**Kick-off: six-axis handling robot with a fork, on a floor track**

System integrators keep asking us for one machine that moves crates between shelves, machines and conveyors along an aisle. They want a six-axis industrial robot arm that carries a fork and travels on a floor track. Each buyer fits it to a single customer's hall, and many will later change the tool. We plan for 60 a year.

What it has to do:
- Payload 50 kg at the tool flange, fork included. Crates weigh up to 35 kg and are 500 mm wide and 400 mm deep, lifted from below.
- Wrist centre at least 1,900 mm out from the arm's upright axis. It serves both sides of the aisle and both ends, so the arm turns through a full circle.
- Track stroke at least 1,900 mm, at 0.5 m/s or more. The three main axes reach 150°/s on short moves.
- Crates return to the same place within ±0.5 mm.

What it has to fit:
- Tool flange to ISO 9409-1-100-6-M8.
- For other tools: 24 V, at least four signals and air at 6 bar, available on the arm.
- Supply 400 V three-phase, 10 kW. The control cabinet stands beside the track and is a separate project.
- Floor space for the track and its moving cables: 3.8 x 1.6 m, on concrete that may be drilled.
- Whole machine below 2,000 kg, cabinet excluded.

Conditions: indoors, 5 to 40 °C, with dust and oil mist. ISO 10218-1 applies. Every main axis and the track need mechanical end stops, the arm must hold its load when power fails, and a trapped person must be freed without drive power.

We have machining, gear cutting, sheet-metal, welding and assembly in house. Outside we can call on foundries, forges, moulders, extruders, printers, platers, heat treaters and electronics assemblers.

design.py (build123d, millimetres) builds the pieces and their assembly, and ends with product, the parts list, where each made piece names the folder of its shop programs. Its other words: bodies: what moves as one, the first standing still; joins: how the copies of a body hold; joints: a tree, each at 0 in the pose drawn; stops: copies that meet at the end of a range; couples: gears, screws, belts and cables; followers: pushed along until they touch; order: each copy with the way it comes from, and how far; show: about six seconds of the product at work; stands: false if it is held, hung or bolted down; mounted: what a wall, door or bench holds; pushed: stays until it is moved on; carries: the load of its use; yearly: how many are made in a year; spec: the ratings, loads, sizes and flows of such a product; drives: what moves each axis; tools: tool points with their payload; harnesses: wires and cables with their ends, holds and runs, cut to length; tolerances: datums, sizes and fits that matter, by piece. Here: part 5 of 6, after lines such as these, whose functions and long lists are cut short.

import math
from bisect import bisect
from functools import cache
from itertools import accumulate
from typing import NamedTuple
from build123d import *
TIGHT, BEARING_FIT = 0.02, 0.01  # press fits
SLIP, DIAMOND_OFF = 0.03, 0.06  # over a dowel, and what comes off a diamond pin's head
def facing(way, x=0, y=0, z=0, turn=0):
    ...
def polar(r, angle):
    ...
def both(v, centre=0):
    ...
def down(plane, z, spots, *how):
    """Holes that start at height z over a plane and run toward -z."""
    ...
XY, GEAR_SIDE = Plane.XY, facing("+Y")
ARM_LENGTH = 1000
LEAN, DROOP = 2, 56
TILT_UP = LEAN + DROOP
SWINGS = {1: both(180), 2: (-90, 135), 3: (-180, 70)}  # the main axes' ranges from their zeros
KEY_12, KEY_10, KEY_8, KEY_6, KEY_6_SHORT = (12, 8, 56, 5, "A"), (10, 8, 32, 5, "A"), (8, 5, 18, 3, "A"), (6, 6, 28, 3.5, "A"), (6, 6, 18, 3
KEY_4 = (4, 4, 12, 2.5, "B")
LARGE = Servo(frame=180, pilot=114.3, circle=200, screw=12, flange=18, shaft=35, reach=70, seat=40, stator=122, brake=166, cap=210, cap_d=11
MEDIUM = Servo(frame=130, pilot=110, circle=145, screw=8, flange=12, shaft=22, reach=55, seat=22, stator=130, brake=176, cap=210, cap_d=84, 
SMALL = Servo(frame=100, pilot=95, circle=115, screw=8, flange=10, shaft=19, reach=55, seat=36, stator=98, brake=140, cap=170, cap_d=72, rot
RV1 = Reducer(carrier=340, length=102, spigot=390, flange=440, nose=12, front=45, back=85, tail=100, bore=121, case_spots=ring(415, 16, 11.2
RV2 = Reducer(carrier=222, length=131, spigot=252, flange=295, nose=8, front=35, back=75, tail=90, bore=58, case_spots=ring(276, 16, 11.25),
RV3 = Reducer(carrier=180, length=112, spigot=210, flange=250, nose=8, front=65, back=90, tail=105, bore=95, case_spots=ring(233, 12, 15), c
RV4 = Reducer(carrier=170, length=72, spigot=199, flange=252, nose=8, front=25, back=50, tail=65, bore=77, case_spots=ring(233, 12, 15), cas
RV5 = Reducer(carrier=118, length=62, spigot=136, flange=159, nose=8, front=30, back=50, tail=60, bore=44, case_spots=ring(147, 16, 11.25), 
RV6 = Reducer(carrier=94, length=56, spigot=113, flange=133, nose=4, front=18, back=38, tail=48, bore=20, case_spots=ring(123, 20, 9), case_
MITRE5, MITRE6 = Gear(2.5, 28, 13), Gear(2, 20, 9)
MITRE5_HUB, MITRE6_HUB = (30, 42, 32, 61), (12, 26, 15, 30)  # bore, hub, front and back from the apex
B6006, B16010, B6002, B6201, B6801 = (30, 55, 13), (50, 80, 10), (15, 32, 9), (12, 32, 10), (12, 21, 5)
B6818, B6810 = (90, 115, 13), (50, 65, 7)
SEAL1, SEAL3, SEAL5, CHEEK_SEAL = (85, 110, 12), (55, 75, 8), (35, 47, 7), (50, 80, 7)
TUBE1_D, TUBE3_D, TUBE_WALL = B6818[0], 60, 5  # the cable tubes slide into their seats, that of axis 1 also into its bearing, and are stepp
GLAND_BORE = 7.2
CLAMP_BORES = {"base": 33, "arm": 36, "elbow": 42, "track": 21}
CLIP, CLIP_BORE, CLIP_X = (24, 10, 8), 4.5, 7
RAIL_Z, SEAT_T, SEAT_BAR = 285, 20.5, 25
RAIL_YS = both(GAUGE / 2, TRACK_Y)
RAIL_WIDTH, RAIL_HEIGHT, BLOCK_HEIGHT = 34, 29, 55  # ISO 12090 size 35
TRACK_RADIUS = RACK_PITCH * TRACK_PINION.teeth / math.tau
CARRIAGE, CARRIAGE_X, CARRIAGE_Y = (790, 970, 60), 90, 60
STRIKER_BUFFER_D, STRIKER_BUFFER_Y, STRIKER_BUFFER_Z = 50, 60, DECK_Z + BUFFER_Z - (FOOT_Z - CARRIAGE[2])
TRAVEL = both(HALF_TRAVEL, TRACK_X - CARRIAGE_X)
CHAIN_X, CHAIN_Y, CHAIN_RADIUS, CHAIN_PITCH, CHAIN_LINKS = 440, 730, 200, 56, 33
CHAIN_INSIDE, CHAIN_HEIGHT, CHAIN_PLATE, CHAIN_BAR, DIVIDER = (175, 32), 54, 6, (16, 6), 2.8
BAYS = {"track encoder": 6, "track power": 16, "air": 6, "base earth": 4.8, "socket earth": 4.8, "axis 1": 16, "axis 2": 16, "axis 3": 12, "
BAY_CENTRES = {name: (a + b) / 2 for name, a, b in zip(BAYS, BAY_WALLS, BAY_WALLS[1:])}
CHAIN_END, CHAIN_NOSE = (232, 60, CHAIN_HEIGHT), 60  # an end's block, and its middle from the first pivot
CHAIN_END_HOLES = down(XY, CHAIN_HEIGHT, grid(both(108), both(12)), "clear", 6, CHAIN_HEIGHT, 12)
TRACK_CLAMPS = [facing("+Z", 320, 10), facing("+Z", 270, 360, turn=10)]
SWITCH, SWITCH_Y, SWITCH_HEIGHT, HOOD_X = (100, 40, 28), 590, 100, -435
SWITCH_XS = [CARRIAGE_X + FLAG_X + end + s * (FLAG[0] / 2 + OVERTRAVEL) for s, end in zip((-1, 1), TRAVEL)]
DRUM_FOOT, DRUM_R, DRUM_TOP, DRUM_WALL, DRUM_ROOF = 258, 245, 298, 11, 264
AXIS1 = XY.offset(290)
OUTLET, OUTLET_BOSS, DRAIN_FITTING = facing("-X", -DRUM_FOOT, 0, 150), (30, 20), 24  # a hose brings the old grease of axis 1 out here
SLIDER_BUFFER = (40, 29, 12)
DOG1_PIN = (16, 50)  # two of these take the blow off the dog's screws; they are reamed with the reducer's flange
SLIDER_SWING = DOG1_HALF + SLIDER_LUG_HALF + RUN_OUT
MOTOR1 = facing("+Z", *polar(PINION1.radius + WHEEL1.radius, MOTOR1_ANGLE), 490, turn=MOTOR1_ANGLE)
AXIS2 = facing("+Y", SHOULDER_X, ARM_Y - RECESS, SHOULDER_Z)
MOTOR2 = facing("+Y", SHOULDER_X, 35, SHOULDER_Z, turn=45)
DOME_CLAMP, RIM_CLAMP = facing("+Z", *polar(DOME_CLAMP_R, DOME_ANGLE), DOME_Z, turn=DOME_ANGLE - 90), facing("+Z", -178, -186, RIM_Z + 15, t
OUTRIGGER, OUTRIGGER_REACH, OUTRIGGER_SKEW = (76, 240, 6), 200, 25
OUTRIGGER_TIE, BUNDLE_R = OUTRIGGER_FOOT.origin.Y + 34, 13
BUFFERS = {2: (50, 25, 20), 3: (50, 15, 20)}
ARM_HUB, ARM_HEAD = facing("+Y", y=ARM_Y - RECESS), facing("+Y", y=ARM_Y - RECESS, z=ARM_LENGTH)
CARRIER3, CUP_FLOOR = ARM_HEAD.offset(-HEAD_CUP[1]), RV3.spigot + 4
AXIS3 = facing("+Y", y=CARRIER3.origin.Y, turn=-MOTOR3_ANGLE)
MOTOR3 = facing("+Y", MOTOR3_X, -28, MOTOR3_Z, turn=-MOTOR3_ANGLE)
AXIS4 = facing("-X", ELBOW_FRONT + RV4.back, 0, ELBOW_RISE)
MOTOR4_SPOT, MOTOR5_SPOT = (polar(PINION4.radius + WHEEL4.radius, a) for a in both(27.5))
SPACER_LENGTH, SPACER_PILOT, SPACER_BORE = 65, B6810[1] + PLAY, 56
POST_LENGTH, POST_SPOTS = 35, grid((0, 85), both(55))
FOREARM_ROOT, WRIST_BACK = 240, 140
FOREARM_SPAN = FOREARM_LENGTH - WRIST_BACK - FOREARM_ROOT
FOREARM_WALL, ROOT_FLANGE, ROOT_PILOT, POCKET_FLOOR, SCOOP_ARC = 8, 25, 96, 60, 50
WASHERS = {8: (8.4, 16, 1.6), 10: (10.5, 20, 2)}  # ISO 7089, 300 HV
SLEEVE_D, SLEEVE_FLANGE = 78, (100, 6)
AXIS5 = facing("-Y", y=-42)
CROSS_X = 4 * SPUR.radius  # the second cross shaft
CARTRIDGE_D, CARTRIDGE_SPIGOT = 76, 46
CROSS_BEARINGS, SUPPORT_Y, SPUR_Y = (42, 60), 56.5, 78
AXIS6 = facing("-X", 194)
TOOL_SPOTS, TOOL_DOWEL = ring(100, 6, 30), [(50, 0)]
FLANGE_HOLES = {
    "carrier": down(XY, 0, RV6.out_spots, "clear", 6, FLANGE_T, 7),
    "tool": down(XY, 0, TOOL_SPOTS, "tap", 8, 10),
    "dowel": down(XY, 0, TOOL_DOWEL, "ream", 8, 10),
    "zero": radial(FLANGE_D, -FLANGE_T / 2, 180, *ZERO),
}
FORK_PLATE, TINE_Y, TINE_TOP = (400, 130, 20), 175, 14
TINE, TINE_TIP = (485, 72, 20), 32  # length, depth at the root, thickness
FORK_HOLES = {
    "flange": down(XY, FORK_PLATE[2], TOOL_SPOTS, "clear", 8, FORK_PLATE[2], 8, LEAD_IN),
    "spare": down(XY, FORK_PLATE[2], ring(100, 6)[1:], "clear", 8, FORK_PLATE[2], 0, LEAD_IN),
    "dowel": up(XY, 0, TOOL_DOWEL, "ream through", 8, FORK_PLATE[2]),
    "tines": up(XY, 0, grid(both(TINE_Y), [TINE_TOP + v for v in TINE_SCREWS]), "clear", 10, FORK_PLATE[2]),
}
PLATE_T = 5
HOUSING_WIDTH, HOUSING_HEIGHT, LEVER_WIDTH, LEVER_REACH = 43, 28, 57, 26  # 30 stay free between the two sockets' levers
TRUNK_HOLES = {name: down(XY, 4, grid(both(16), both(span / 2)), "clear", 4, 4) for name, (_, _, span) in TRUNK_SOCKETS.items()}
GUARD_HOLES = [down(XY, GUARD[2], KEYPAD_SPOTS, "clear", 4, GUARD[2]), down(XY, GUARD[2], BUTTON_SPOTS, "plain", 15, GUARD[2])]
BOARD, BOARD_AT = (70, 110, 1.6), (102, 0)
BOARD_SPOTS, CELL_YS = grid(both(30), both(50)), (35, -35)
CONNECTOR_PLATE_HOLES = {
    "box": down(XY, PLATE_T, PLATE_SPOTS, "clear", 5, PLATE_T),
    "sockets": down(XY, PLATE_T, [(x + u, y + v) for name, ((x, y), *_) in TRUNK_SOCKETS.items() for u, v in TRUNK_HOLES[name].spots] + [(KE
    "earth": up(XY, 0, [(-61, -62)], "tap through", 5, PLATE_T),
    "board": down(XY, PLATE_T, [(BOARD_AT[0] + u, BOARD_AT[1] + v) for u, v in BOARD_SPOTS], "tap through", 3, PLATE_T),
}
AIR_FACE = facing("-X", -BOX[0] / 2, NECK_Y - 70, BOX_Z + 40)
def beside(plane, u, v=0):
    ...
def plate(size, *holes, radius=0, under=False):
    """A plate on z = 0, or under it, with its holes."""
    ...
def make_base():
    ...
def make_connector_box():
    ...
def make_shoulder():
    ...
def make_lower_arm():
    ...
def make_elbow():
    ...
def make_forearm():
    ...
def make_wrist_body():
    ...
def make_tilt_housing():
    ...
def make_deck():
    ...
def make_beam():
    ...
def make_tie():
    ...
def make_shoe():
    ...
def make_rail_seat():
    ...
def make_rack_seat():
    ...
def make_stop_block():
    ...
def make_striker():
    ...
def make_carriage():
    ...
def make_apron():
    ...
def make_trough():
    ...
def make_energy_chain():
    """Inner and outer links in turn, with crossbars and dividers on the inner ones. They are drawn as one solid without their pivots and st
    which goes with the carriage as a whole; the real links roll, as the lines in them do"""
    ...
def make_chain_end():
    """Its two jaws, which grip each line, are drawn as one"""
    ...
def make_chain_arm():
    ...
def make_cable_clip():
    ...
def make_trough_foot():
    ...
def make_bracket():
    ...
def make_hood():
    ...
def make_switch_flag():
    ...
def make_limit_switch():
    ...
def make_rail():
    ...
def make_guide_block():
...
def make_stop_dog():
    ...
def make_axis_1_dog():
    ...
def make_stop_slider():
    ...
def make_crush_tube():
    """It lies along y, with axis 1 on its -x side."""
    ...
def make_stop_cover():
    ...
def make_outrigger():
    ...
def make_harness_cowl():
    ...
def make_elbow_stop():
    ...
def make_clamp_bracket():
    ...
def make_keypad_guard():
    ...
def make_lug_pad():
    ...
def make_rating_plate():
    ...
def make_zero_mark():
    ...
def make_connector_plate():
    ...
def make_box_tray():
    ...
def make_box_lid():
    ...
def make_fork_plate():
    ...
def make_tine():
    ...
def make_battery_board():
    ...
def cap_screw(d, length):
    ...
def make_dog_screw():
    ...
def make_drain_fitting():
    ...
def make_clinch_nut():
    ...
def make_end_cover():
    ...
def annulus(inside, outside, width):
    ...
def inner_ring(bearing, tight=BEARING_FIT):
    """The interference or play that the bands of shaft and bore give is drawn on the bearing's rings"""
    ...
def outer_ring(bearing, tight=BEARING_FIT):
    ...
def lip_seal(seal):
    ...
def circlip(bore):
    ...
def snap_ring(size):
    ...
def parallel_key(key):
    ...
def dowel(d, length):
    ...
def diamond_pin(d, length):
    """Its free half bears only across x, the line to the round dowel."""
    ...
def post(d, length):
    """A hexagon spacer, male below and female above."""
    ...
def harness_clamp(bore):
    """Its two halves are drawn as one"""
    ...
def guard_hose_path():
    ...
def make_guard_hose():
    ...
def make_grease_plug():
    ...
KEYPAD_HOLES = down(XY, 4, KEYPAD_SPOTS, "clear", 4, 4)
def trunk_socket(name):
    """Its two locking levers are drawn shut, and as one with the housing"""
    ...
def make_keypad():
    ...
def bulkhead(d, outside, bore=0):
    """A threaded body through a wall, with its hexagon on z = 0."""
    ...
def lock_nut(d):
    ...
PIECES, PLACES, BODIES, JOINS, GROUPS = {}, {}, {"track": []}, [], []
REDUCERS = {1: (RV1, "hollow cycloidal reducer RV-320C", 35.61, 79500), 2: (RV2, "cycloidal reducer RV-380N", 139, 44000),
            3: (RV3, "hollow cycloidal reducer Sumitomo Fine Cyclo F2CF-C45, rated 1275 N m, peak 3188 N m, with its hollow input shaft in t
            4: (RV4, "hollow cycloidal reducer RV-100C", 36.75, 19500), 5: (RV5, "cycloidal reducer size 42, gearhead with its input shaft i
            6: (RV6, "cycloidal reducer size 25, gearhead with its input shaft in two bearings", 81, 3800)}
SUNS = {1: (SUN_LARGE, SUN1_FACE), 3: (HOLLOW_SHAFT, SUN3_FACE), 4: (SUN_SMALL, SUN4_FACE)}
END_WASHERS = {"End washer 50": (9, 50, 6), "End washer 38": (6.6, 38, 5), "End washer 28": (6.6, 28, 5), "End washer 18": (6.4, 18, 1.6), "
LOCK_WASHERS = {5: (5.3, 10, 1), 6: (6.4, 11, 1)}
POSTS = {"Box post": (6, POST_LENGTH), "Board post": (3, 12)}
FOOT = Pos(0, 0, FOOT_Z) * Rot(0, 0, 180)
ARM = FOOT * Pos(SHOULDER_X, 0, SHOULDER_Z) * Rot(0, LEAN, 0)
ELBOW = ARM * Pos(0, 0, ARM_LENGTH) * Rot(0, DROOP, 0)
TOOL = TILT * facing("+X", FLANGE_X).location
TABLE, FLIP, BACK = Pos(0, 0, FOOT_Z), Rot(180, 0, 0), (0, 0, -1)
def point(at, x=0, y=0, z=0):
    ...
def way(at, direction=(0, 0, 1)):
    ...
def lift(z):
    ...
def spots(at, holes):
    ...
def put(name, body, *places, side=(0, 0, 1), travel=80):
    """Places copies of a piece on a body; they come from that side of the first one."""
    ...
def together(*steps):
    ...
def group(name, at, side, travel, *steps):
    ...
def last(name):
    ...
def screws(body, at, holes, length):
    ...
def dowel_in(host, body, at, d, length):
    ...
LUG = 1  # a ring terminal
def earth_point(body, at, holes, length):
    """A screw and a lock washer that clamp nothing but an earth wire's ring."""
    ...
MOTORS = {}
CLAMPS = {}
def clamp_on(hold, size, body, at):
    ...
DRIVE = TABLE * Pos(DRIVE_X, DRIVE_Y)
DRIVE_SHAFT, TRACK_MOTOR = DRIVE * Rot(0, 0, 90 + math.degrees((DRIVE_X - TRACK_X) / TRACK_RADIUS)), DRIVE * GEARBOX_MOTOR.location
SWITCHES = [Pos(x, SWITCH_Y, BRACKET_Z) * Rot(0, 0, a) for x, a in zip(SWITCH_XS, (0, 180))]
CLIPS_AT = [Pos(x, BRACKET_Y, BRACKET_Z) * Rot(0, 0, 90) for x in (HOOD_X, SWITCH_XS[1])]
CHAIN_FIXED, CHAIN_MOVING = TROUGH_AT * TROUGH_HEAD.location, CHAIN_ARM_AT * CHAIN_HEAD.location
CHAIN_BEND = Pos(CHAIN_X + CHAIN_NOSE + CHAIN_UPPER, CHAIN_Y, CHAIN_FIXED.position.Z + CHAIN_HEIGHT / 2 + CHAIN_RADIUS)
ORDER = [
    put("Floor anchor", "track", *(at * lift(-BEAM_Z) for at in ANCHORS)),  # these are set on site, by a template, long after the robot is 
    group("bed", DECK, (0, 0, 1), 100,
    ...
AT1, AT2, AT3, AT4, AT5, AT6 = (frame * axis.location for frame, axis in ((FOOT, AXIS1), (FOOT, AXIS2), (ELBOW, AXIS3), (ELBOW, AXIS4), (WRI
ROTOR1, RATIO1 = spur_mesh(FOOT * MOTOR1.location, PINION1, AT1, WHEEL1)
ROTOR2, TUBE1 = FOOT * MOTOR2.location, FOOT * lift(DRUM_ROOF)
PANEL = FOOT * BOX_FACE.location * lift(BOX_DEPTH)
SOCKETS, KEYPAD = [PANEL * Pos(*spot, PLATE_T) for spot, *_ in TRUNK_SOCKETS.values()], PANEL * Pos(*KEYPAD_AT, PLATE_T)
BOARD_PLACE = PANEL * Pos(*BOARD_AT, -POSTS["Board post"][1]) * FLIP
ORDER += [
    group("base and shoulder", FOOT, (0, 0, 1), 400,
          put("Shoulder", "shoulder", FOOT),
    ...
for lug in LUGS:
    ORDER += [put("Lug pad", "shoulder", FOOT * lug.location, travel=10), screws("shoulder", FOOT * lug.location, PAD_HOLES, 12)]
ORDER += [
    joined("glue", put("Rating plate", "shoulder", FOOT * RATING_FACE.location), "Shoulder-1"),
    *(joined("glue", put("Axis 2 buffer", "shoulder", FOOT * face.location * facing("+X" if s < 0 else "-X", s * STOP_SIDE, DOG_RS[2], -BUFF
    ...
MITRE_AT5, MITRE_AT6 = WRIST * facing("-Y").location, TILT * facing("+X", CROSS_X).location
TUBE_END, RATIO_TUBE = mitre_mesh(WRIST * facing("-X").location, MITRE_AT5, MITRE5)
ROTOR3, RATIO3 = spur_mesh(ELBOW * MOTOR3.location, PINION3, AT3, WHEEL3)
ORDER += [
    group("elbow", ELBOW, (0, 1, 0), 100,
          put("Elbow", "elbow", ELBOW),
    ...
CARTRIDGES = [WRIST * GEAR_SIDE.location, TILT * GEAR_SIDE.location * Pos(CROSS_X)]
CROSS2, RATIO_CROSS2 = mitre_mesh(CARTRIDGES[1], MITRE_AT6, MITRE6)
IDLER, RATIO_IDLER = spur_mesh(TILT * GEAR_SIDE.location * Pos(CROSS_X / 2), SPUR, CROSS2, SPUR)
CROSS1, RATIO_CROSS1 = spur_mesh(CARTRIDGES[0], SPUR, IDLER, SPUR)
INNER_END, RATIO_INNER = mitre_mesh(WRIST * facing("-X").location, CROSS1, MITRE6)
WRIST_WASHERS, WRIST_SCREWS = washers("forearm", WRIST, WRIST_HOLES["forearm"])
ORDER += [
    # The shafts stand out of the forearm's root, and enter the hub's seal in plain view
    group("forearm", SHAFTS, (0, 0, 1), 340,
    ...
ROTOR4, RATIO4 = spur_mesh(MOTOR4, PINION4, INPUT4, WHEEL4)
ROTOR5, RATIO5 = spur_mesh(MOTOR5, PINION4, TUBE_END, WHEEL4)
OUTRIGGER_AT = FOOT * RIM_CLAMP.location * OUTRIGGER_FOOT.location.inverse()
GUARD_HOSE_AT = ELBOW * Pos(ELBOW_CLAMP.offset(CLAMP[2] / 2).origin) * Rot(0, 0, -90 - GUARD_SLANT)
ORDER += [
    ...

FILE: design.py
    group("connector plate", PANEL, (0, 0, 1), 100,
          put("Connector plate", "carriage", PANEL),
          *(step for (name, holes), at in zip(TRUNK_HOLES.items(), SOCKETS) for step in (put(name, "carriage", at), screws("carriage", at, holes, 8))),
          put("Brake keypad", "carriage", KEYPAD), put("Keypad guard", "carriage", KEYPAD * lift(KEYPAD_HOLES.depth)), screws("carriage", KEYPAD * lift(KEYPAD_HOLES.depth), GUARD_HOLES[0], 20),
          *(PLATE_EARTH := earth_point("carriage", PANEL, CONNECTOR_PLATE_HOLES["earth"], 8)),
          put("Board post", "carriage", *(at * lift(-PLATE_T) * FLIP for at in spots(PANEL, CONNECTOR_PLATE_HOLES["board"]))),
          put("Battery board", "carriage", BOARD_PLACE), screws("carriage", BOARD_PLACE, down(XY, BOARD[2], BOARD_SPOTS, "clear", 3, 0), 6)),
    PLATE_SCREWS := screws("carriage", PANEL, CONNECTOR_PLATE_HOLES["box"], 16),
    # The trunk is laid here, in its chain, and then clamped
    together(put("Energy chain", "carriage", CHAIN_BEND), put("Chain end", "track", CHAIN_FIXED), put("Chain end", "carriage", CHAIN_MOVING)) | {"path": [[0, 0, 60], [0, 320, 0]]},
    screws("track", CHAIN_FIXED, CHAIN_END_HOLES, 55), CHAIN_SCREWS := screws("carriage", CHAIN_MOVING, CHAIN_END_HOLES, 55),
    *(step for k, face in enumerate(TRACK_CLAMPS) for step in clamp_on(f"carriage {k + 1}", "track", "carriage", TABLE * face.location)),
]

# Fork
TINES = [TOOL * Plane((y + TINE[2] / 2, TINE_TOP, FORK_PLATE[2]), x_dir=(0, 0, 1), z_dir=(-1, 0, 0)).location for y in both(TINE_Y)]
ORDER += [
    put("Centring ring", "flange", TOOL), dowel_in("Tool flange-1", "flange", TOOL * Pos(*TOOL_DOWEL[0], -FLANGE_HOLES["dowel"].depth), 8, 20),
    group("fork", TOOL, (0, 0, 1), 60, put("Fork plate", "flange", TOOL), put("Tine", "flange", *TINES, side=(1, 0, 0)), screws("flange", TOOL, FORK_HOLES["tines"], 35)),
    screws("flange", TOOL, FORK_HOLES["flange"], 20),
]

# ---------------------------------------------------------------- motion


def hinge(name, on, moves, at, limits=None):
    return {"name": name, "type": "hinge", "on": on, "moves": moves, "at": point(at), "axis": way(at)} | ({"range": list(limits)} if limits else {})


# The controller limits them, and keeps arm and fork off the track: over the rack, axis 2 has room for only 123 of its 133 degrees
JOINTS = [
    {"name": "track", "type": "slide", "on": "track", "moves": "carriage", "at": [CARRIAGE_X, RAIL_YS[1], RAIL_Z + RAIL_HEIGHT], "axis": [1, 0, 0], "range": list(TRAVEL)},
    hinge("axis 1", "carriage", "shoulder", AT1, SWINGS[1]),
    hinge("stop slider", "carriage", "stop slider", AT1, both(SLIDER_SWING)),
    hinge("axis 2", "shoulder", "lower arm", AT2, [end - LEAN for end in SWINGS[2]]),
    hinge("axis 3", "lower arm", "elbow", AT3, [end - DROOP for end in SWINGS[3]]),
    hinge("axis 4", "elbow", "forearm", AT4, both(360)),
    hinge("axis 5", "forearm", "hand", CARTRIDGES[0], both(125, TILT_UP)),
    hinge("axis 6", "hand", "flange", AT6, both(360)),
]
# What turns inside: body, the link that carries it, its place, what it follows, ratio, its copy and the driver's
TRAINS = [
    ("track pinion", "carriage", DRIVE, "track", math.degrees(1 / TRACK_RADIUS), "Track pinion-1", "Rack-1"),
    ("track rotor", "carriage", TRACK_MOTOR, "track pinion", 10, "Gearbox input-1", "Gearbox output-1"),
    ("axis 1 input", "shoulder", AT1 * lift(RV1.back), "axis 1", -REDUCERS[1][2], "Axis 1 reducer input-1", "Axis 1 reducer carrier-1"),
    ("axis 1 rotor", "shoulder", ROTOR1, "axis 1 input", RATIO1, "Axis 1 pinion-1", "Axis 1 wheel-1"),
    ("axis 2 rotor", "shoulder", ROTOR2, "axis 2", REDUCERS[2][2], "Axis 2 reducer input-1", "Axis 2 reducer carrier-1"),
    ("axis 3 input", "elbow", AT3 * lift(RV3.back), "axis 3", REDUCERS[3][2], "Axis 3 reducer input-1", "Axis 3 reducer carrier-1"),  # one stage: its carrier turns against its input
    ("axis 3 rotor", "elbow", ROTOR3, "axis 3 input", RATIO3, "Axis 3 pinion-1", "Axis 3 wheel-1"),
    ("axis 4 input", "elbow", AT4 * lift(RV4.back), "axis 4", REDUCERS[4][2], "Axis 4 reducer input-1", "Axis 4 reducer carrier-1"),
    ("axis 4 rotor", "elbow", ROTOR4, "axis 4 input", RATIO4, "Wrist pinion-1", "Axis 4 wheel-1"),
    ("axis 5 input", "forearm", AT5 * lift(RV5.back), "axis 5", REDUCERS[5][2] - 1, "Axis 5 reducer input-1", "Axis 5 reducer case-1"),
    ("tube shaft", "forearm", TUBE_END * lift(MITRE5_HUB[3]), "axis 5 input", RATIO_TUBE, "Large mitre gear-1", "Large mitre gear-2"),
    ("axis 5 rotor", "elbow", ROTOR5, "tube shaft", RATIO5, "Wrist pinion-2", "Axis 5 wheel-1"),
    ("axis 6 input", "hand", MITRE_AT6 * lift(60), "axis 6", -REDUCERS[6][2], "Axis 6 reducer input-1", "Axis 6 reducer carrier-1"),
    ("cross shaft 2", "hand", CROSS2 * lift(SUPPORT_Y), "axis 6 input", RATIO_CROSS2, "Small mitre gear-3", "Small mitre gear-4"),
    ("idler", "hand", IDLER * lift(SPUR_Y), "cross shaft 2", RATIO_IDLER, "Wrist idler-1", "Wrist spur-2"),
    ("cross shaft 1", "forearm", CROSS1 * lift(SUPPORT_Y), "idler", RATIO_CROSS1, "Wrist spur-1", "Wrist idler-1"),
    ("inner shaft", "forearm", INNER_END * lift(MITRE6_HUB[3]), "cross shaft 1", RATIO_INNER, "Small mitre gear-1", "Small mitre gear-2"),
]
# The wrist's shafts also turn with the axes that they pass: the tube shaft with axis 4, the inner shaft with axes 4 and 5. A couple names one driver only
BODIES["inner shaft"] += BODIES.pop("axis 6 rotor")
JOINTS += [hinge(body, on, body, at) for body, on, at, *_ in TRAINS]
COUPLES = [{"follows": body, "drive": drive, "ratio": ratio, "between": [own, other]} | ({"unit": True} if "input" in own else {}) for body, _, _, drive, ratio, own, other in TRAINS]
# Rated and peak N m (N on the track): nine tenths of motor torque times ratio at most, and no more than the reducer bears
RATINGS = {"track": (6000, 14000, 600), "axis 1": (3000, 7500, 180), "axis 2": (3550, 8900, 178), "axis 3": (1170, 2940, 178), "axis 4": (250, 740, 250), "axis 5": (260, 780, 250), "axis 6": (190, 570, 360)}
DRIVES = [{"joint": axis, "by": MOTORS[axis][2][:2], "rated": rated, "peak": peak, "speed": speed, "brake": True} for axis, (rated, peak, speed) in RATINGS.items()]
DRIVES[5]["with"] = DRIVES[6]["with"] = "axis 4"  # the controller adds these turns, and also those of axis 5 to the last motor

# Bores that are held to H7: their axis, diameter and a height on them
SEATS = {
    "Base": [(AXIS1, RV1.carrier, 4), (XY, TUBE1_D, DRUM_ROOF + 10)],
    "Shoulder": [(AXIS1, RV1.spigot, RV1.tail), (AXIS2, RV2.spigot, RV2.tail), (MOTOR1, LARGE.pilot, -4), (MOTOR2, LARGE.pilot, -4)],
    "Lower arm": [(ARM_HUB, RV2.carrier, 2), (CARRIER3, RV3.carrier, 2), (CARRIER3, TUBE3_D, -10)],
    "Elbow": [(AXIS3, RV3.spigot, RV3.tail), (AXIS4, RV4.spigot, RV4.tail), (MOTOR3, MEDIUM.pilot, -4)],
    "Forearm": [(XY, ROOT_PILOT, 3), (XY, SLEEVE_FLANGE[0], FOREARM_SPAN - 3)],
    "Wrist body": [(AXIS5, RV5.carrier, 2), (GEAR_SIDE, CARTRIDGE_SPIGOT, 40), (facing("+X", -WRIST_BACK), SLEEVE_D, 20)],
    "Tilt housing": [(AXIS5, RV5.spigot, 20), (AXIS6, RV6.spigot, RV6.tail), (GEAR_SIDE, B16010[1], SUPPORT_Y), (beside(GEAR_SIDE, CROSS_X), CARTRIDGE_SPIGOT, 40)],
    "Motor plate": [(beside(XY, *MOTOR4_SPOT), SMALL.pilot, 8), (beside(XY, *MOTOR5_SPOT), SMALL.pilot, 8), (XY, SPACER_PILOT, 8)],
}
POSITIONS = {"Lower arm": 0.2, "Wrist body": 0.04, "Tilt housing": 0.04}  # the two seats of axis 5 in each wrist casting are finished in one set-up

# ---------------------------------------------------------------- wiring
# The controller stands in a cabinet of its own, which is left out; the trunk ends open toward it. Its rails:
#   400 V three-phase, 25 A: seven servo amplifiers behind two contactors, which the stop buttons and the two limit switches drop. A held key on the cabinet bridges the
#     limit switches, to jog the carriage off them. The motors are wound for their top speeds: 1.42 N m/A and 86 V at 1000 rpm (355 V at the 4124 rpm of axis 2), the wrist's 1.24 and 75.
#     Track, axes 1 and 2 take 20 A (50 A peak, from amplifiers of 25 and 60 A) on 6 mm2 in the trunk and 10 mm2 in the arm's bundle, over 40 A contacts to M40 plugs. Axis 3 takes 8.1 A (18 A) on 1.5 and 2.5 mm2,
#     and axes 4 to 6 take 3.3 A (9 A) on 0.75 mm2, over 16 A contacts to M23 plugs. Each has U, V, W and PE.
#   24 V, 10 A, in fused branches: seven brake outputs, 2 A each, to the same plugs (the brakes close without it); the tool socket, 1 A; the limit switches, 1 A;
#     the brake release keypad, 2 A, through a key switch on the cabinet. Its button for the track feeds that brake's output in the cabinet, over a core of the wrist's cable.
#   5 V, limited to 1 A: the absolute encoders, each on a screened cable of three twisted pairs (supply, data, battery) to its M12 plug.
#   3.6 V, 0.2 mA: the battery board's two lithium cells keep the turn count of the arm's six encoders, and a cell in the cabinet that of the track's.
#   PE: 6 mm2 to the base casting and to the bed, each on a spot that is scraped bare; 6 mm2 over the power socket's leading contact to the connector plate; and a core to each motor.
#   Air, 6 bar: one line to the elbow box's front, shut while no hose is plugged in. The fork takes none, and the two other fittings are spare.
# All that runs beside the motor wires is insulated for 600 V. Each screen is clamped to the shells of its plugs. The encoder cables run whole into the signal socket,
# where each screen also has a contact of its own, and goes on in the trunk to the cabinet's earth bar. The battery's leads share the battery pairs' crimps there.


def plug(copy, by, at, leaves=None, **more):
    return {"on": copy, "by": by, "at": point(at), "out": way(at), "row": way(at, (1, 0, 0))} | ({"exit": way(at, leaves), "row": way(at, (-leaves[1], leaves[0], 0))} if leaves else {}) | more


def earth_ring(steps, out):
    washer, k = steps[0]["put"][0].split("-")
    at = PLACES[washer][int(k) - 1]
    return {"on": steps[1]["put"][0], "by": "ring " + washer.split()[-1], "at": point(at, z=-LUG), "out": out, "row": way(at)}


def motor_plugs(axis, power=None, encoder=None):
    servo, at, parts = MOTORS[axis]
    return {f"{axis} power": plug(parts[2], f"M{servo.plug} 6", at * power_socket(servo).location, power, keyed="numbered sleeve"),
            f"{axis} encoder": plug(parts[3], "M12 8", at * encoder_socket(servo).location, encoder, keyed="numbered sleeve")}


def fork_at(frame, at, along):
    return {"at": point(frame, *at), "along": way(frame, along)}


def run(*via, cover=None, frame=Pos()):
    """Ends, holds and free lengths in turn; a tuple is a point of the frame that the fitter leads it through."""
    return {"via": [point(frame, *v) if isinstance(v, tuple) else v for v in via]} | ({"cover": cover} if cover else {})


CONDUIT = "conduit 28"
AXES = [f"axis {k}" for k in range(1, 7)]
PHASE_WIRES = {LARGE: (10, 20), MEDIUM: (2.5, 8.1), SMALL: (0.75, 3.3)}  # mm2 and amps
POWER_PINS = {"U": 1, "V": 2, "PE": 3, "brake+": 4, "brake-": 5, "W": 6}  # the 5 + PE power insert: its third place is the leading earth contact


def power_cores(axis):
    """Net, pin at the base's socket, pin at the motor, colour, mm2 and amps."""
    first, phase = 6 * AXES.index(axis) if axis in AXES else 0, PHASE_WIRES[MOTORS[axis][0]]
    cores = [("U", "black", *phase), ("V", "brown", *phase), ("W", "grey", *phase), ("PE", "green-yellow", phase[0], 0), ("brake+", "red", 0.5, 1), ("brake-", "blue", 0.5, 1)]
    return [(f"{axis} {net}", str(first + k), str(POWER_PINS[net]), *rest) for k, (net, *rest) in enumerate(cores, 1)]


ENCODER_PINS = (("5V", "red", 0.1), ("0V", "blue", 0.1), ("data+", "green", 0.1), ("data-", "yellow", 0.1), ("VBAT", "orange", 0.01), ("GND", "black", 0.01), ("screen", "grey", 0))
BATTERY_NETS = ("VBAT", "GND")


def encoder_cores(axis):
    """Net, pin at the base's socket, pin at the encoder, colour and amps."""
    first = len(ENCODER_PINS) * AXES.index(axis) if axis in AXES else 0
    return [[net if axis in AXES and net in BATTERY_NETS else f"{axis} {net}", str(first + k), str(k), *rest] for k, (net, *rest) in enumerate(ENCODER_PINS, 1)]


def trunk_cores(*axes):
    return [[net, pin, pin, colour, amps] for axis in axes for net, pin, _, colour, _, amps in power_cores(axis)]


ENCODER_CORES = [core for axis in AXES for core in encoder_cores(axis)]
TOOL_CORES = [[net, str(len(ENCODER_CORES) + k), str(k), colour, 0.5] for k, (net, colour) in enumerate(
    zip(("tool 24V", "tool 0V", "in 1", "in 2", "in 3", "out 1", "out 2", "out 3"), ("white", "brown", "green", "yellow", "grey", "pink", "blue", "red")), 1)]
WATCH_CORES = [["VMON", "51", "13", "orange", 0.01], ["GND", "52", "14", "black", 0.01]]
BATTERY_CORES = [[net, pin, str(k), *rest] for k, (net, pin, _, *rest) in enumerate((core for core in ENCODER_CORES if core[0] in BATTERY_NETS), 1)] + WATCH_CORES
UPRIGHT = Rot(0, 0, 90)
INSIDE = lift(-14) * FLIP
AIR_IN, AIR_OUT, GLAND_AT = FOOT * AIR_FACE.location, PLACES["Air fitting"][-1], PLACES["Gland"][0]

ARM_HARNESS = {
    "name": "Arm", "after": last("Lock nut M14"),

    "ends": {"power": plug("Power socket-1", "heavy-duty 40", SOCKETS[0] * lift(-8) * FLIP * UPRIGHT, amps=40),
             "signal": plug("Signal socket-1", "heavy-duty 72", SOCKETS[1] * lift(-8) * FLIP * UPRIGHT, amps=10),
             "keypad": plug("Brake keypad-1", "Micro-Fit 2x4", KEYPAD * lift(-10) * FLIP * UPRIGHT), "battery": {"board": "Battery board-1", "ref": "J1"},
             "plate": earth_ring(PLATE_EARTH, way(PANEL, (0, 1, 0))),
             "air in": plug("Air fitting-1", "fitting", AIR_IN * INSIDE), "air out": plug(last("Air fitting"), "fitting", AIR_OUT * lift(20)),
             "tool": plug("Tool socket-1", "M12 8", PLACES["Tool socket"][0] * INSIDE, fitted_in_place=True),
             **motor_plugs("axis 1", (0, 1, 0), (1, 0, 0)), **motor_plugs("axis 2", (*polar(1, 120), 0), (-1, 0, 0)), **motor_plugs("axis 3", (0, -1, 0), (0, -1, 0)),
             **motor_plugs("axis 4", (1, 0, 0), (1, 0, 0)), **motor_plugs("axis 5", (0, 1, 0)), **motor_plugs("axis 6", (-1, 0, 0), (-1, 0, 0))},
    "holds": {**{name: CLAMPS[name] for name in ("base", "dome", "outrigger", "arm low", "arm high", "elbow")},
              "rim": {"tie": "Outrigger-1", "after": CLAMPS["outrigger"]["after"]} | fork_at(OUTRIGGER_AT, (0, OUTRIGGER_TIE, OUTRIGGER[2] + BUNDLE_R), (0, 1, 0)),
              "gland": {"by": "Gland-1", "at": point(GLAND_AT, z=6), "along": way(GLAND_AT)},
              "foot": fork_at(FOOT, (0, -200, 102), (0, 1, 0)), "shoulder": fork_at(FOOT * DOME_CLAMP.location, (0, 45, POST_LENGTH + 23), (0, 1, -0.2)),
              "top": fork_at(ELBOW, (35, 165, 290), (0, -0.45, 0.9)), "rear": fork_at(ELBOW, (-70, 190, 322), (-0.85, 0.4, -0.3)), "side": fork_at(ELBOW, (-140, 262, 205), (0, 0, -1))},
    "runs": [run("power", 235, "foot", cover="ties"), run("power", 170, "plate"), run("signal", 200, "foot"), run("battery", 230, "signal", cover="braid"),
             run("keypad", 270, "foot", cover="braid"), run("air in", 230, "foot"), run("foot", 42, "base"),
             # Through axes 1 and 3 the wires and cables lie loose and greased in a closed sleeve of coated aramid, so that each takes its own twist over the whole run
             run("base", 660, (0, -50, 115), (0, 0, 200), (0, 0, 300), (0, 0, 460), (-25, -22, 516), "dome", cover="sleeve", frame=FOOT),
             run("dome", 45, "shoulder", cover="sleeve"), run("shoulder", 175, (-170, -170, 456), "rim", 167, "outrigger", cover="sleeve", frame=FOOT),
             run("shoulder", 225, (-190, -90, 535), "axis 1 power", cover="conduit 16", frame=FOOT), run("shoulder", 340, (-200, -120, 590), "axis 1 encoder", frame=FOOT),
             run("shoulder", 535, (-160, -140, 590), (-80, -75, 640), (0, 10, 590), (20, 100, 535), "axis 2 power", cover="conduit 16", frame=FOOT),
             run("shoulder", 600, (-150, -150, 590), (-55, -70, 635), (25, 100, 610), (50, 200, 610), "axis 2 encoder", frame=FOOT),
             run("outrigger", 870, (-130, -550, 470), (20, -570, 570), (150, -430, 760), "arm low", cover=CONDUIT, frame=FOOT),
             run("arm low", 384, "arm high", cover=CONDUIT),
             # The conduit ends in the upper clamp. The elbow's clamp is closed with axis 3 in the middle of its range, so that this run twists 125 degrees each way
             run("arm high", 975, (0, -365, 880), (0, -255, ARM_LENGTH), (0, -30, ARM_LENGTH), *(point(GUARD_HOSE_AT, *guard_hose_path() @ t) for t in (1, 0.8, 0.6, 0.4, 0.2)), "elbow", cover="sleeve", frame=ARM),
             run("elbow", 106, "top", cover="conduit 32"), run("top", 135, "rear", cover="sleeve"), run("rear", 170, "side", cover="sleeve"),
             run("top", 250, (50, 150, 390), (75, 200, 390), "air out", frame=ELBOW), run("top", 290, (0, 140, 350), (-110, 120, 375), "gland", 215, "tool", frame=ELBOW),
             *(run(fork, length, f"axis {k} {part}", cover=cover) for fork, k, *lengths in (("rear", 6, 320, 350), ("rear", 4, 170, 215), ("side", 5, 160, 170), ("side", 3, 275, 300))
               for part, length, cover in zip(("power", "encoder"), lengths, ("conduit 12", None)))],
    "wires": [*([net, f"power.{a}", f"{axis} power.{b}", f"{mm2} mm2 {colour} flex 600 V", amps] for axis in AXES for net, a, b, colour, mm2, amps in power_cores(axis)),
              ["PE", "power.PE", "plate.1", "6 mm2 green-yellow flex 600 V"],
              *([f"{axis} brake+", f"power.{6 * k - 1}", f"keypad.{k}", "0.5 mm2 red flex 600 V", 1] for k, axis in enumerate(AXES, 1)), ["release 24V", "power.37", "keypad.7", "0.5 mm2 orange flex 600 V", 1],
              ["track brake+", "power.38", "keypad.8", "0.5 mm2 red flex 600 V", 1],
              *([net, f"signal.{a}", f"battery.{b}", f"0.14 mm2 {colour} flex", amps] for net, a, b, colour, amps in BATTERY_CORES)],
    "cables": [*({"kind": "3x2x0.14 twisted pair screened robot cable 600 V, with drain wire", "d": 6, "from": "signal", "to": f"{axis} encoder", "cores": encoder_cores(axis)} for axis in AXES),
               {"kind": "8x0.25 screened robot cable 600 V", "d": 7, "from": "signal", "to": "tool", "cores": TOOL_CORES}, {"kind": "black PU hose 6x4", "d": 6, "from": "air in", "to": "air out"}],
}

# By bay: kind, plug and cores. The chain bends the thickest on an inner radius of 10 diameters
TRUNK_CABLES = {**{axis: ("4x6 screened chain cable with brake pair", "power", trunk_cores(axis)) for axis in AXES[:2]},
                "axis 3": ("4x1.5 screened chain cable with brake pair", "power", trunk_cores(AXES[2])),
                "wrist": ("25x0.75 screened chain cable", "power", trunk_cores(*AXES[3:]) + [["release 24V", "37", "37", "orange", 1], ["track brake+", "38", "38", "red", 1]]),
                "encoders": ("14x2x0.25 twisted pair screened chain cable, with a screen for each encoder", "signal",
                             [[net, pin, pin, *rest] for net, pin, _, *rest in [core for core in ENCODER_CORES if core[0] not in BATTERY_NETS] + WATCH_CORES]),
                "tool": ("8x0.25 screened chain cable", "signal", [[net, pin, pin, *rest] for net, pin, _, *rest in TOOL_CORES]),
                "track power": ("4x6 screened chain cable with brake pair", "track power", [[net, a, b, colour, amps] for net, a, b, colour, _, amps in power_cores("track")]),
                "track encoder": ("3x2x0.14 twisted pair screened chain cable, with drain wire", "track encoder", encoder_cores("track"))}
# From each bay's strain relief: the free length, and what it leads to
TRUNK_TAILS = {"track encoder": (385, "carriage 2"), "track power": (405, "carriage 2"), "air": (505, "air"), "base earth": (595, "earth"), "socket earth": (440, "power"),
               "axis 1": (445, "power"), "axis 2": (455, "power"), "axis 3": (470, "power"), "wrist": (480, "power"), "tool": (575, "signal"), "encoders": (580, "signal")}
TRUNK_HARNESS = {
    "name": "Trunk", "after": PLATE_SCREWS["put"][0],
    "ends": {**{f"cabinet {bay}": {"by": "open", "at": point(CHAIN_FIXED, x, 0, CHAIN_HEIGHT / 2), "out": [1, 0, 0], "pitch": 0} for bay, x in BAY_CENTRES.items()},
             "power": plug("Power socket-1", "heavy-duty 40", SOCKETS[0] * lift(HOUSING_HEIGHT) * UPRIGHT, amps=40), "signal": plug("Signal socket-1", "heavy-duty 72", SOCKETS[1] * lift(HOUSING_HEIGHT) * UPRIGHT, amps=10),
             "earth": earth_ring(ARM_EARTH, [0, 1, 0]), "air": plug("Air fitting-1", "fitting", AIR_IN * lift(20)), **motor_plugs("track", (-1, 0, 0), (-1, 0, 0))},
    "holds": {**{name: CLAMPS[name] for name in ("carriage 1", "carriage 2")},
              **{f"chain {bay}": {"by": last("Chain end"), "after": CHAIN_SCREWS["put"][0], "at": point(CHAIN_MOVING, x, 0, CHAIN_HEIGHT / 2), "along": [1, 0, 0]} for bay, x in BAY_CENTRES.items()}},
    "runs": [*(run(f"cabinet {bay}", CHAIN_LINKS * CHAIN_PITCH + 2 * CHAIN_NOSE, f"chain {bay}") | {"chain": True} for bay in BAYS),
             *(run(f"chain {bay}", *tail) for bay, tail in TRUNK_TAILS.items()), run("carriage 2", 370, (297, 170, 462), "carriage 1"),
             run("carriage 1", 605, (300, -130, 425), (275, -245, 560), (290, -225, 720), "track power"), run("carriage 1", 535, (305, -150, 440), (280, -262, 560), "track encoder")],
    "wires": [["PE", f"cabinet {bay}.PE", to, "6 mm2 green-yellow flex"] for bay, to in (("base earth", "earth.1"), ("socket earth", "power.PE"))],
    "cables": [*({"kind": kind, "d": BAYS[bay], "from": f"cabinet {bay}", "to": to, "cores": cores} for bay, (kind, to, cores) in TRUNK_CABLES.items()),
               {"kind": "black PU hose 6x4", "d": BAYS["air"], "from": "cabinet air", "to": "air"}],
}


def switch_harness(k, name, floor, lengths):
    return {"name": name, "after": "Screw M4x12-1",
            "ends": {"switch": plug(f"Limit switch-{k + 1}", "lead", SWITCHES[k] * facing("+X", SWITCH[0] / 2, 0, SWITCH[2] / 2).location), "cabinet": {"by": "open", **floor}},
            "holds": {"clip": {"by": f"Cable clip-{k + 1}", "at": point(CLIPS_AT[k], CLIP_X, 0, CLIP[2] / 2), "along": [1, 0, 0]}},
            "runs": [run("switch", lengths[0], "clip", lengths[1], "cabinet")],
            "cables": [{"kind": "3x0.25 cable", "d": 4.5, "from": "switch", "to": "cabinet",
                        "cores": [[net, str(n), str(n), colour, 0.1] for n, (net, colour) in enumerate((("switch 24V", "brown"), ("0V", "blue"), (f"limit {k + 1}", "black")), 1)]}]}


SWITCH_HARNESSES = [switch_harness(0, "Near switch", {"at": [HOOD_X + 320, SWITCH_Y - 30, 4], "out": [-1, 0, 0]}, (365, 410)),
                    switch_harness(1, "Far switch", {"at": [SWITCH_XS[1] + 320, SWITCH_Y - 30, 4], "out": [-1, 0, 0]}, (135, 410))]
EARTH_HARNESS = {
    "name": "Bed earth", "after": BED_EARTH[1]["put"][0],
    "ends": {"bed": earth_ring(BED_EARTH, [1, 0, 0]), "cabinet": {"by": "open", "at": [HOOD_X + 320, SWITCH_Y - 50, 4], "out": [-1, 0, 0]}},
    "runs": [run("bed", 400, "cabinet")], "wires": [["PE", "cabinet.1", "bed.1", "6 mm2 green-yellow flex"]],
}
AIR_HARNESS = {
    "name": "Tool air", "after": ARM_HARNESS["after"],
    "ends": {"side": plug(last("Air fitting"), "fitting", AIR_OUT * INSIDE), "front": plug("Air fitting-4", "fitting", PLACES["Air fitting"][3] * INSIDE)},
    "runs": [run("side", 170, "front")], "cables": [{"kind": "black PU hose 6x4", "d": 6, "from": "side", "to": "front"}],
}
DRAIN_HARNESS = {
    "name": "Grease drain", "after": last("Drain fitting"),
    "ends": {name: plug(f"Drain fitting-{k + 1}", "fitting", PLACES["Drain fitting"][k] * lift(DRAIN_FITTING)) for k, name in enumerate(("roof", "wall"))},
    "runs": [run("roof", 210, "wall")], "cables": [{"kind": "black PU hose 10x7", "d": 10, "from": "roof", "to": "wall"}],
}
HARNESSES = [ARM_HARNESS, TRUNK_HARNESS, *SWITCH_HARNESSES, EARTH_HARNESS, AIR_HARNESS, DRAIN_HARNESS]


def copies(name, piece):
    return [at * piece for at in PLACES[name]]


if __name__ == "__main__":
    assembly = Compound(children=[
        *copies("Floor anchor", make_floor_anchor()),  # Floor anchor
        *copies("Beam", make_beam()),  # Beam
        *copies("Tie", make_tie()),  # Tie
        *copies("Shoe", make_shoe()),  # Shoe
        *copies("Bracket", make_bracket()),  # Bracket
        *copies("Deck", make_deck()),  # Deck
        *copies("Rail seat", make_rail_seat()),  # Rail seat
        *copies("Rack seat", make_rack_seat()),  # Rack seat
        *copies("Levelling foot", make_levelling_foot()),  # Levelling foot
        *copies("Washer M16", make_washer_m16()),  # Washer M16
        *copies("Nut M16", make_nut_m16()),  # Nut M16
        *copies("Lock washer M6", annulus(*LOCK_WASHERS[6])),  # Lock washer M6
        *copies("Rail", make_rail()),  # Rail
        *copies("Guide block", make_guide_block()),  # Guide block
        *copies("Rack", make_rack()),  # Rack
        *copies("Stop block", make_stop_block()),  # Stop block
        *copies("Buffer", make_buffer()),  # Buffer
        *copies("Limit switch", make_limit_switch()),  # Limit switch
        *copies("Cable clip", make_cable_clip()),  # Cable clip
        *copies("Box post", post(*POSTS["Box post"])),  # Box post
        *copies("Hood", make_hood()),  # Hood
        *copies("Trough foot", make_trough_foot()),  # Trough foot
        *copies("Trough", make_trough()),  # Trough
        *copies("Carriage", make_carriage()),  # Carriage
        *copies("Striker", make_striker()),  # Striker
        *copies("Striker buffer", make_buffer(STRIKER_BUFFER_D)),  # Striker buffer
        *copies("Apron", make_apron()),  # Apron
        *copies("Switch flag", make_switch_flag()),  # Switch flag
        *copies("Dowel 12x30", dowel(12, 30)),  # Dowel 12x30
        *copies("Diamond pin 12x30", diamond_pin(12, 30)),  # Diamond pin 12x30
        *copies("Gearbox case", make_gearbox_case()),  # Gearbox case
        *copies("Gearbox output", make_gearbox_output()),  # Gearbox output
        *copies("Gearbox input", make_gearbox_input()),  # Gearbox input
        *copies("Key 12x8x56", parallel_key(KEY_12)),  # Key 12x8x56
        *copies("Track pinion", make_track_pinion()),  # Track pinion
        *copies("End washer 50", annulus(*END_WASHERS["End washer 50"])),  # End washer 50
        *copies("Large motor stator", servo_stator(LARGE)),  # Large motor stator
        *copies("Large motor rotor", servo_rotor(LARGE)),  # Large motor rotor
        *copies("Large motor brake", servo_brake(LARGE)),  # Large motor brake
        *copies("Large motor encoder", servo_encoder(LARGE)),  # Large motor encoder
        *copies("Large motor O-ring", o_ring(LARGE.pilot, 1.5)),  # Large motor O-ring
        *copies("Key 10x8x32", parallel_key(KEY_10)),  # Key 10x8x32
        *copies("Shoulder", make_shoulder()),  # Shoulder
        *copies("Lip seal 85", lip_seal(SEAL1)),  # Lip seal 85
        *copies("Axis 1 reducer case", reducer_case(RV1)),  # Axis 1 reducer case
        *copies("Axis 1 reducer carrier", reducer_carrier(RV1)),  # Axis 1 reducer carrier
        *copies("Axis 1 reducer input", centre_gear(RV1, *SUNS[1])),  # Axis 1 reducer input
        *copies("Axis 1 O-ring", o_ring(RV1.spigot, 2)),  # Axis 1 O-ring
        *copies("Axis 1 face O-ring", face_ring(RV1)),  # Axis 1 face O-ring
        *copies("Axis 1 wheel", make_axis_1_wheel()),  # Axis 1 wheel
        *copies("Bearing 6818 inner ring", inner_ring(B6818, 0)),  # Bearing 6818 inner ring
        *copies("Bearing 6818 outer ring", outer_ring(B6818)),  # Bearing 6818 outer ring
        *copies("Base", make_base()),  # Base
        *copies("Axis 1 tube", make_axis_1_tube()),  # Axis 1 tube
        *copies("Axis 1 tube O-ring", o_ring(TUBE1_D, 2)),  # Axis 1 tube O-ring
        *copies("Grease plug", make_grease_plug()),  # Grease plug
        *copies("Axis 1 dog", make_axis_1_dog()),  # Axis 1 dog
        *copies("Stop slider", make_stop_slider()),  # Stop slider
        *copies("Dog dowel", dowel(*DOG1_PIN)),  # Dog dowel
        *copies("Crush tube", make_crush_tube()),  # Crush tube
        *copies("Stop cover", make_stop_cover()),  # Stop cover
        *copies("Tube liner", make_tube_liner()),  # Tube liner
        *copies("Harness cowl", make_harness_cowl()),  # Harness cowl
        *copies("Outrigger", make_outrigger()),  # Outrigger
        *copies("Axis 1 buffer", plate(SLIDER_BUFFER)),  # Axis 1 buffer
        *copies("Drain fitting", make_drain_fitting()),  # Drain fitting
        *copies("Clamp bracket", make_clamp_bracket()),  # Clamp bracket
        *copies("Harness clamp base", harness_clamp(CLAMP_BORES["base"])),  # Harness clamp base
        *copies("Harness clamp track", harness_clamp(CLAMP_BORES["track"])),  # Harness clamp track
        *copies("Chain arm", make_chain_arm()),  # Chain arm
        *copies("Energy chain", make_energy_chain()),  # Energy chain
        *copies("Chain end", make_chain_end()),  # Chain end
        *copies("Connector box", make_connector_box()),  # Connector box
        *copies("Air fitting", bulkhead(14, 20)),  # Air fitting
        *copies("Lock nut M14", lock_nut(14)),  # Lock nut M14
        *copies("Axis 2 reducer case", reducer_case(RV2)),  # Axis 2 reducer case
        *copies("Axis 2 reducer carrier", reducer_carrier(RV2)),  # Axis 2 reducer carrier
        *copies("Axis 2 O-ring", o_ring(RV2.spigot, 2)),  # Axis 2 O-ring
        *copies("Axis 2 face O-ring", face_ring(RV2)),  # Axis 2 face O-ring
        *copies("Axis 2 reducer input", make_axis_2_input()),  # Axis 2 reducer input
        *copies("Axis 1 pinion", make_axis_1_pinion()),  # Axis 1 pinion
        *copies("Harness clamp arm", harness_clamp(CLAMP_BORES["arm"])),  # Harness clamp arm
        *copies("Harness clamp elbow", harness_clamp(CLAMP_BORES["elbow"])),  # Harness clamp elbow
        *copies("Guard hose", make_guard_hose()),  # Guard hose
        *copies("Lug pad", make_lug_pad()),  # Lug pad
        *copies("Rating plate", make_rating_plate()),  # Rating plate
        *copies("Lower arm", make_lower_arm()),  # Lower arm
        *copies("End cover", make_end_cover()),  # End cover
        *copies("Hub cover", make_hub_cover()),  # Hub cover
        *copies("Stop plate", make_stop_plate()),  # Stop plate
        *copies("Stop dog", make_stop_dog()),  # Stop dog
        *copies("Axis 2 buffer", plate(BUFFERS[2])),  # Axis 2 buffer
        *copies("Axis 3 buffer", plate(BUFFERS[3])),  # Axis 3 buffer
        *copies("Elbow stop", make_elbow_stop()),  # Elbow stop
        *copies("Zero mark", make_zero_mark()),  # Zero mark
        *copies("Elbow", make_elbow()),  # Elbow
        *copies("Lip seal 55", lip_seal(SEAL3)),  # Lip seal 55
        *copies("Axis 3 reducer case", reducer_case(RV3)),  # Axis 3 reducer case
        *copies("Axis 3 reducer carrier", reducer_carrier(RV3)),  # Axis 3 reducer carrier
        *copies("Axis 3 reducer input", centre_gear(RV3, *SUNS[3])),  # Axis 3 reducer input
        *copies("Axis 3 O-ring", o_ring(RV3.spigot, 2)),  # Axis 3 O-ring
        *copies("Axis 3 face O-ring", face_ring(RV3)),  # Axis 3 face O-ring
        *copies("Axis 3 wheel", make_axis_3_wheel()),  # Axis 3 wheel
        *copies("Axis 4 reducer case", reducer_case(RV4)),  # Axis 4 reducer case
        *copies("Axis 4 reducer carrier", reducer_carrier(RV4)),  # Axis 4 reducer carrier
        *copies("Axis 4 reducer input", centre_gear(RV4, *SUNS[4])),  # Axis 4 reducer input
        *copies("Axis 4 O-ring", o_ring(RV4.spigot, 2)),  # Axis 4 O-ring
        *copies("Axis 4 face O-ring", face_ring(RV4)),  # Axis 4 face O-ring
        *copies("Axis 4 wheel", make_axis_4_wheel()),  # Axis 4 wheel
        *copies("Axis 3 tube", make_axis_3_tube()),  # Axis 3 tube
        *copies("Axis 3 tube O-ring", o_ring(TUBE3_D, 2)),  # Axis 3 tube O-ring
        *copies("Head cover", make_head_cover()),  # Head cover
        *copies("Forearm hub", make_forearm_hub()),  # Forearm hub
        *copies("Lip seal 35", lip_seal(SEAL5)),  # Lip seal 35
        *copies("Forearm", make_forearm()),  # Forearm
        *copies("Wrist body", make_wrist_body()),  # Wrist body
        *copies("Inner shaft", make_inner_shaft()),  # Inner shaft
        *copies("Bearing 6801 inner ring", inner_ring(B6801, -SLIP)),  # Bearing 6801 inner ring
        *copies("Bearing 6801 outer ring", outer_ring(B6801, -SLIP)),  # Bearing 6801 outer ring
        *copies("Tube shaft", make_tube_shaft()),  # Tube shaft
        *copies("Snap ring 12", snap_ring(12)),  # Snap ring 12
        *copies("Snap ring 21", snap_ring(21)),  # Snap ring 21
        *copies("Snap ring 30", snap_ring(30)),  # Snap ring 30
        *copies("Seal track", make_seal_track()),  # Seal track
        *copies("Bearing 6006 inner ring", inner_ring(B6006, -SLIP)),  # Bearing 6006 inner ring
        *copies("Bearing 6006 outer ring", outer_ring(B6006)),  # Bearing 6006 outer ring
        *copies("Shaft sleeve", make_shaft_sleeve()),  # Shaft sleeve
        *copies("Circlip 55", circlip(55)),  # Circlip 55
        *copies("Key 8x5x18", parallel_key(KEY_8)),  # Key 8x5x18
        *copies("Large mitre gear", mitre_gear(MITRE5, MITRE5_HUB, KEY_8, *MITRE5_SCREWS)),  # Large mitre gear
        *copies("Dog screw", make_dog_screw()),  # Dog screw
        *copies("Spacer ring", annulus(*SPACER_RING)),  # Spacer ring
        *copies("Shim 12", annulus(*SHIMS["Shim 12"])),  # Shim 12
        *copies("Shim 30", annulus(*SHIMS["Shim 30"])),  # Shim 30
        *copies("Shim 45", annulus(*SHIMS["Shim 45"])),  # Shim 45
        *copies("Key 4x4x12", parallel_key(KEY_4)),  # Key 4x4x12
        *copies("Washer M8", annulus(*WASHERS[8])),  # Washer M8
        *copies("Washer M10", annulus(*WASHERS[10])),  # Washer M10
        *copies("Small mitre gear", mitre_gear(MITRE6, MITRE6_HUB, KEY_4)),  # Small mitre gear
        *copies("End washer 16", annulus(*END_WASHERS["End washer 16"])),  # End washer 16
        *copies("Tilt housing", make_tilt_housing()),  # Tilt housing
        *copies("Cartridge", make_cartridge()),  # Cartridge
        *copies("Front cartridge", make_front_cartridge()),  # Front cartridge
        *copies("Cross shaft", make_cross_shaft()),  # Cross shaft
        *copies("Bearing 6002 inner ring", inner_ring(B6002)),  # Bearing 6002 inner ring
        *copies("Bearing 6002 outer ring", outer_ring(B6002)),  # Bearing 6002 outer ring
        *copies("Circlip 32", circlip(32)),  # Circlip 32
        *copies("Bearing 16010 inner ring", inner_ring(B16010)),  # Bearing 16010 inner ring
        *copies("Bearing 16010 outer ring", outer_ring(B16010, -TIGHT)),  # Bearing 16010 outer ring
        *copies("Circlip 50", circlip(50)),  # Circlip 50
        *copies("Lip seal 50", lip_seal(CHEEK_SEAL)),  # Lip seal 50
        *copies("Axis 5 reducer case", reducer_case(RV5)),  # Axis 5 reducer case
        *copies("Axis 5 reducer carrier", reducer_carrier(RV5)),  # Axis 5 reducer carrier
        *copies("Axis 5 reducer input", wrist_input(RV5, AXIS5.origin.Y, MITRE5_HUB, KEY_8, INPUT_ENDS[5])),  # Axis 5 reducer input
        *copies("Axis 5 O-ring", o_ring(RV5.spigot, 2)),  # Axis 5 O-ring
        *copies("End washer 38", annulus(*END_WASHERS["End washer 38"])),  # End washer 38
        *copies("Wrist cap", make_wrist_cap()),  # Wrist cap
        *copies("Axis 6 reducer case", reducer_case(RV6)),  # Axis 6 reducer case
        *copies("Axis 6 reducer carrier", reducer_carrier(RV6)),  # Axis 6 reducer carrier
        *copies("Axis 6 reducer input", wrist_input(RV6, AXIS6.origin.X - CROSS_X, MITRE6_HUB, KEY_4, INPUT_ENDS[6])),  # Axis 6 reducer input
        *copies("Axis 6 O-ring", o_ring(RV6.spigot, 2)),  # Axis 6 O-ring
        *copies("Tool flange", make_tool_flange()),  # Tool flange
        *copies("Idler pin", make_idler_pin()),  # Idler pin
        *copies("Wrist idler", make_wrist_idler()),  # Wrist idler
        *copies("Bearing 6201 inner ring", inner_ring(B6201)),  # Bearing 6201 inner ring
        *copies("Bearing 6201 outer ring", outer_ring(B6201)),  # Bearing 6201 outer ring
        *copies("End washer 18", annulus(*END_WASHERS["End washer 18"])),  # End washer 18
        *copies("Wrist spur", make_wrist_spur()),  # Wrist spur
        *copies("Gear cover", make_gear_cover()),  # Gear cover
        *copies("Axis 5 wheel", make_axis_5_wheel()),  # Axis 5 wheel
        *copies("Bearing 6810 inner ring", inner_ring(B6810)),  # Bearing 6810 inner ring
        *copies("Bearing 6810 outer ring", outer_ring(B6810)),  # Bearing 6810 outer ring
        *copies("Dowel 8x20", dowel(8, 20)),  # Dowel 8x20
        *copies("Diamond pin 8x20", diamond_pin(8, 20)),  # Diamond pin 8x20
        *copies("Diamond pin 5x16", diamond_pin(5, 16)),  # Diamond pin 5x16
        *copies("Motor plate", make_motor_plate()),  # Motor plate
        *copies("Motor spacer", make_motor_spacer()),  # Motor spacer
        *copies("Wrist motor stator", servo_stator(SMALL)),  # Wrist motor stator
        *copies("Wrist motor rotor", servo_rotor(SMALL)),  # Wrist motor rotor
        *copies("Wrist motor brake", servo_brake(SMALL)),  # Wrist motor brake
        *copies("Wrist motor encoder", servo_encoder(SMALL)),  # Wrist motor encoder
        *copies("Wrist motor O-ring", o_ring(SMALL.pilot, 1.5)),  # Wrist motor O-ring
        *copies("Key 6x6x28", parallel_key(KEY_6)),  # Key 6x6x28
        *copies("Coupling", make_coupling()),  # Coupling
        *copies("Wrist pinion", make_wrist_pinion()),  # Wrist pinion
        *copies("End washer 28", annulus(*END_WASHERS["End washer 28"])),  # End washer 28
        *copies("Elbow motor stator", servo_stator(MEDIUM)),  # Elbow motor stator
        *copies("Elbow motor rotor", servo_rotor(MEDIUM)),  # Elbow motor rotor
        *copies("Elbow motor brake", servo_brake(MEDIUM)),  # Elbow motor brake
        *copies("Elbow motor encoder", servo_encoder(MEDIUM)),  # Elbow motor encoder
        *copies("Elbow motor O-ring", o_ring(MEDIUM.pilot, 1.5)),  # Elbow motor O-ring
        *copies("Key 6x6x18", parallel_key(KEY_6_SHORT)),  # Key 6x6x18
        *copies("Axis 3 pinion", make_axis_3_pinion()),  # Axis 3 pinion
        *copies("Box tray", make_box_tray()),  # Box tray

        *copies("Clinch nut", make_clinch_nut()),  # Clinch nut
        *copies("Tool socket", bulkhead(20, 34)),  # Tool socket
        *copies("Lock nut M20", lock_nut(20)),  # Lock nut M20
        *copies("Gland", bulkhead(20, 26, GLAND_BORE)),  # Gland
        *copies("Box lid", make_box_lid()),  # Box lid
        *copies("Connector plate", make_connector_plate()),  # Connector plate
        *copies("Power socket", trunk_socket("Power socket")),  # Power socket
        *copies("Signal socket", trunk_socket("Signal socket")),  # Signal socket
        *copies("Brake keypad", make_keypad()),  # Brake keypad
        *copies("Keypad guard", make_keypad_guard()),  # Keypad guard
        *copies("Board post", post(*POSTS["Board post"])),  # Board post
        *copies("Battery board", make_battery_board()),  # Battery board
        *copies("Lock washer M5", annulus(*LOCK_WASHERS[5])),  # Lock washer M5
        *copies("Centring ring", make_centring_ring()),  # Centring ring
        *copies("Fork plate", make_fork_plate()),  # Fork plate
        *copies("Tine", make_tine()),  # Tine
        *copies("Screw M3x6", cap_screw(3, 6)),  # Screw M3x6
        *copies("Screw M4x8", cap_screw(4, 8)),  # Screw M4x8
        *copies("Screw M4x10", cap_screw(4, 10)),  # Screw M4x10
        *copies("Screw M4x12", cap_screw(4, 12)),  # Screw M4x12
        *copies("Screw M4x20", cap_screw(4, 20)),  # Screw M4x20
        *copies("Screw M5x8", cap_screw(5, 8)),  # Screw M5x8
        *copies("Screw M5x12", cap_screw(5, 12)),  # Screw M5x12
        *copies("Screw M5x16", cap_screw(5, 16)),  # Screw M5x16
        *copies("Screw M5x20", cap_screw(5, 20)),  # Screw M5x20
        *copies("Screw M5x30", cap_screw(5, 30)),  # Screw M5x30
        *copies("Screw M6x12", cap_screw(6, 12)),  # Screw M6x12
        *copies("Screw M6x16", cap_screw(6, 16)),  # Screw M6x16
        *copies("Screw M6x20", cap_screw(6, 20)),  # Screw M6x20
        *copies("Screw M6x25", cap_screw(6, 25)),  # Screw M6x25
        *copies("Screw M6x30", cap_screw(6, 30)),  # Screw M6x30
        *copies("Screw M6x45", cap_screw(6, 45)),  # Screw M6x45
        *copies("Screw M6x55", cap_screw(6, 55)),  # Screw M6x55
        *copies("Screw M8x20", cap_screw(8, 20)),  # Screw M8x20
        *copies("Screw M8x25", cap_screw(8, 25)),  # Screw M8x25
        *copies("Screw M8x30", cap_screw(8, 30)),  # Screw M8x30
        *copies("Screw M8x35", cap_screw(8, 35)),  # Screw M8x35
        *copies("Screw M8x40", cap_screw(8, 40)),  # Screw M8x40
        *copies("Screw M8x60", cap_screw(8, 60)),  # Screw M8x60
        *copies("Screw M8x90", cap_screw(8, 90)),  # Screw M8x90
        *copies("Screw M10x30", cap_screw(10, 30)),  # Screw M10x30
        *copies("Screw M10x35", cap_screw(10, 35)),  # Screw M10x35
        *copies("Screw M10x40", cap_screw(10, 40)),  # Screw M10x40
        *copies("Screw M10x45", cap_screw(10, 45)),  # Screw M10x45
        *copies("Screw M10x70", cap_screw(10, 70)),  # Screw M10x70
        *copies("Screw M12x35", cap_screw(12, 35)),  # Screw M12x35
        *copies("Screw M12x45", cap_screw(12, 45)),  # Screw M12x45
        *copies("Screw M12x60", cap_screw(12, 60)),  # Screw M12x60
        *copies("Screw M12x65", cap_screw(12, 65)),  # Screw M12x65
        *copies("Screw M12x70", cap_screw(12, 70)),  # Screw M12x70
        *copies("Screw M16x50", cap_screw(16, 50)),  # Screw M16x50
        *copies("Screw M20x50", cap_screw(20, 50)),  # Screw M20x50
    ])
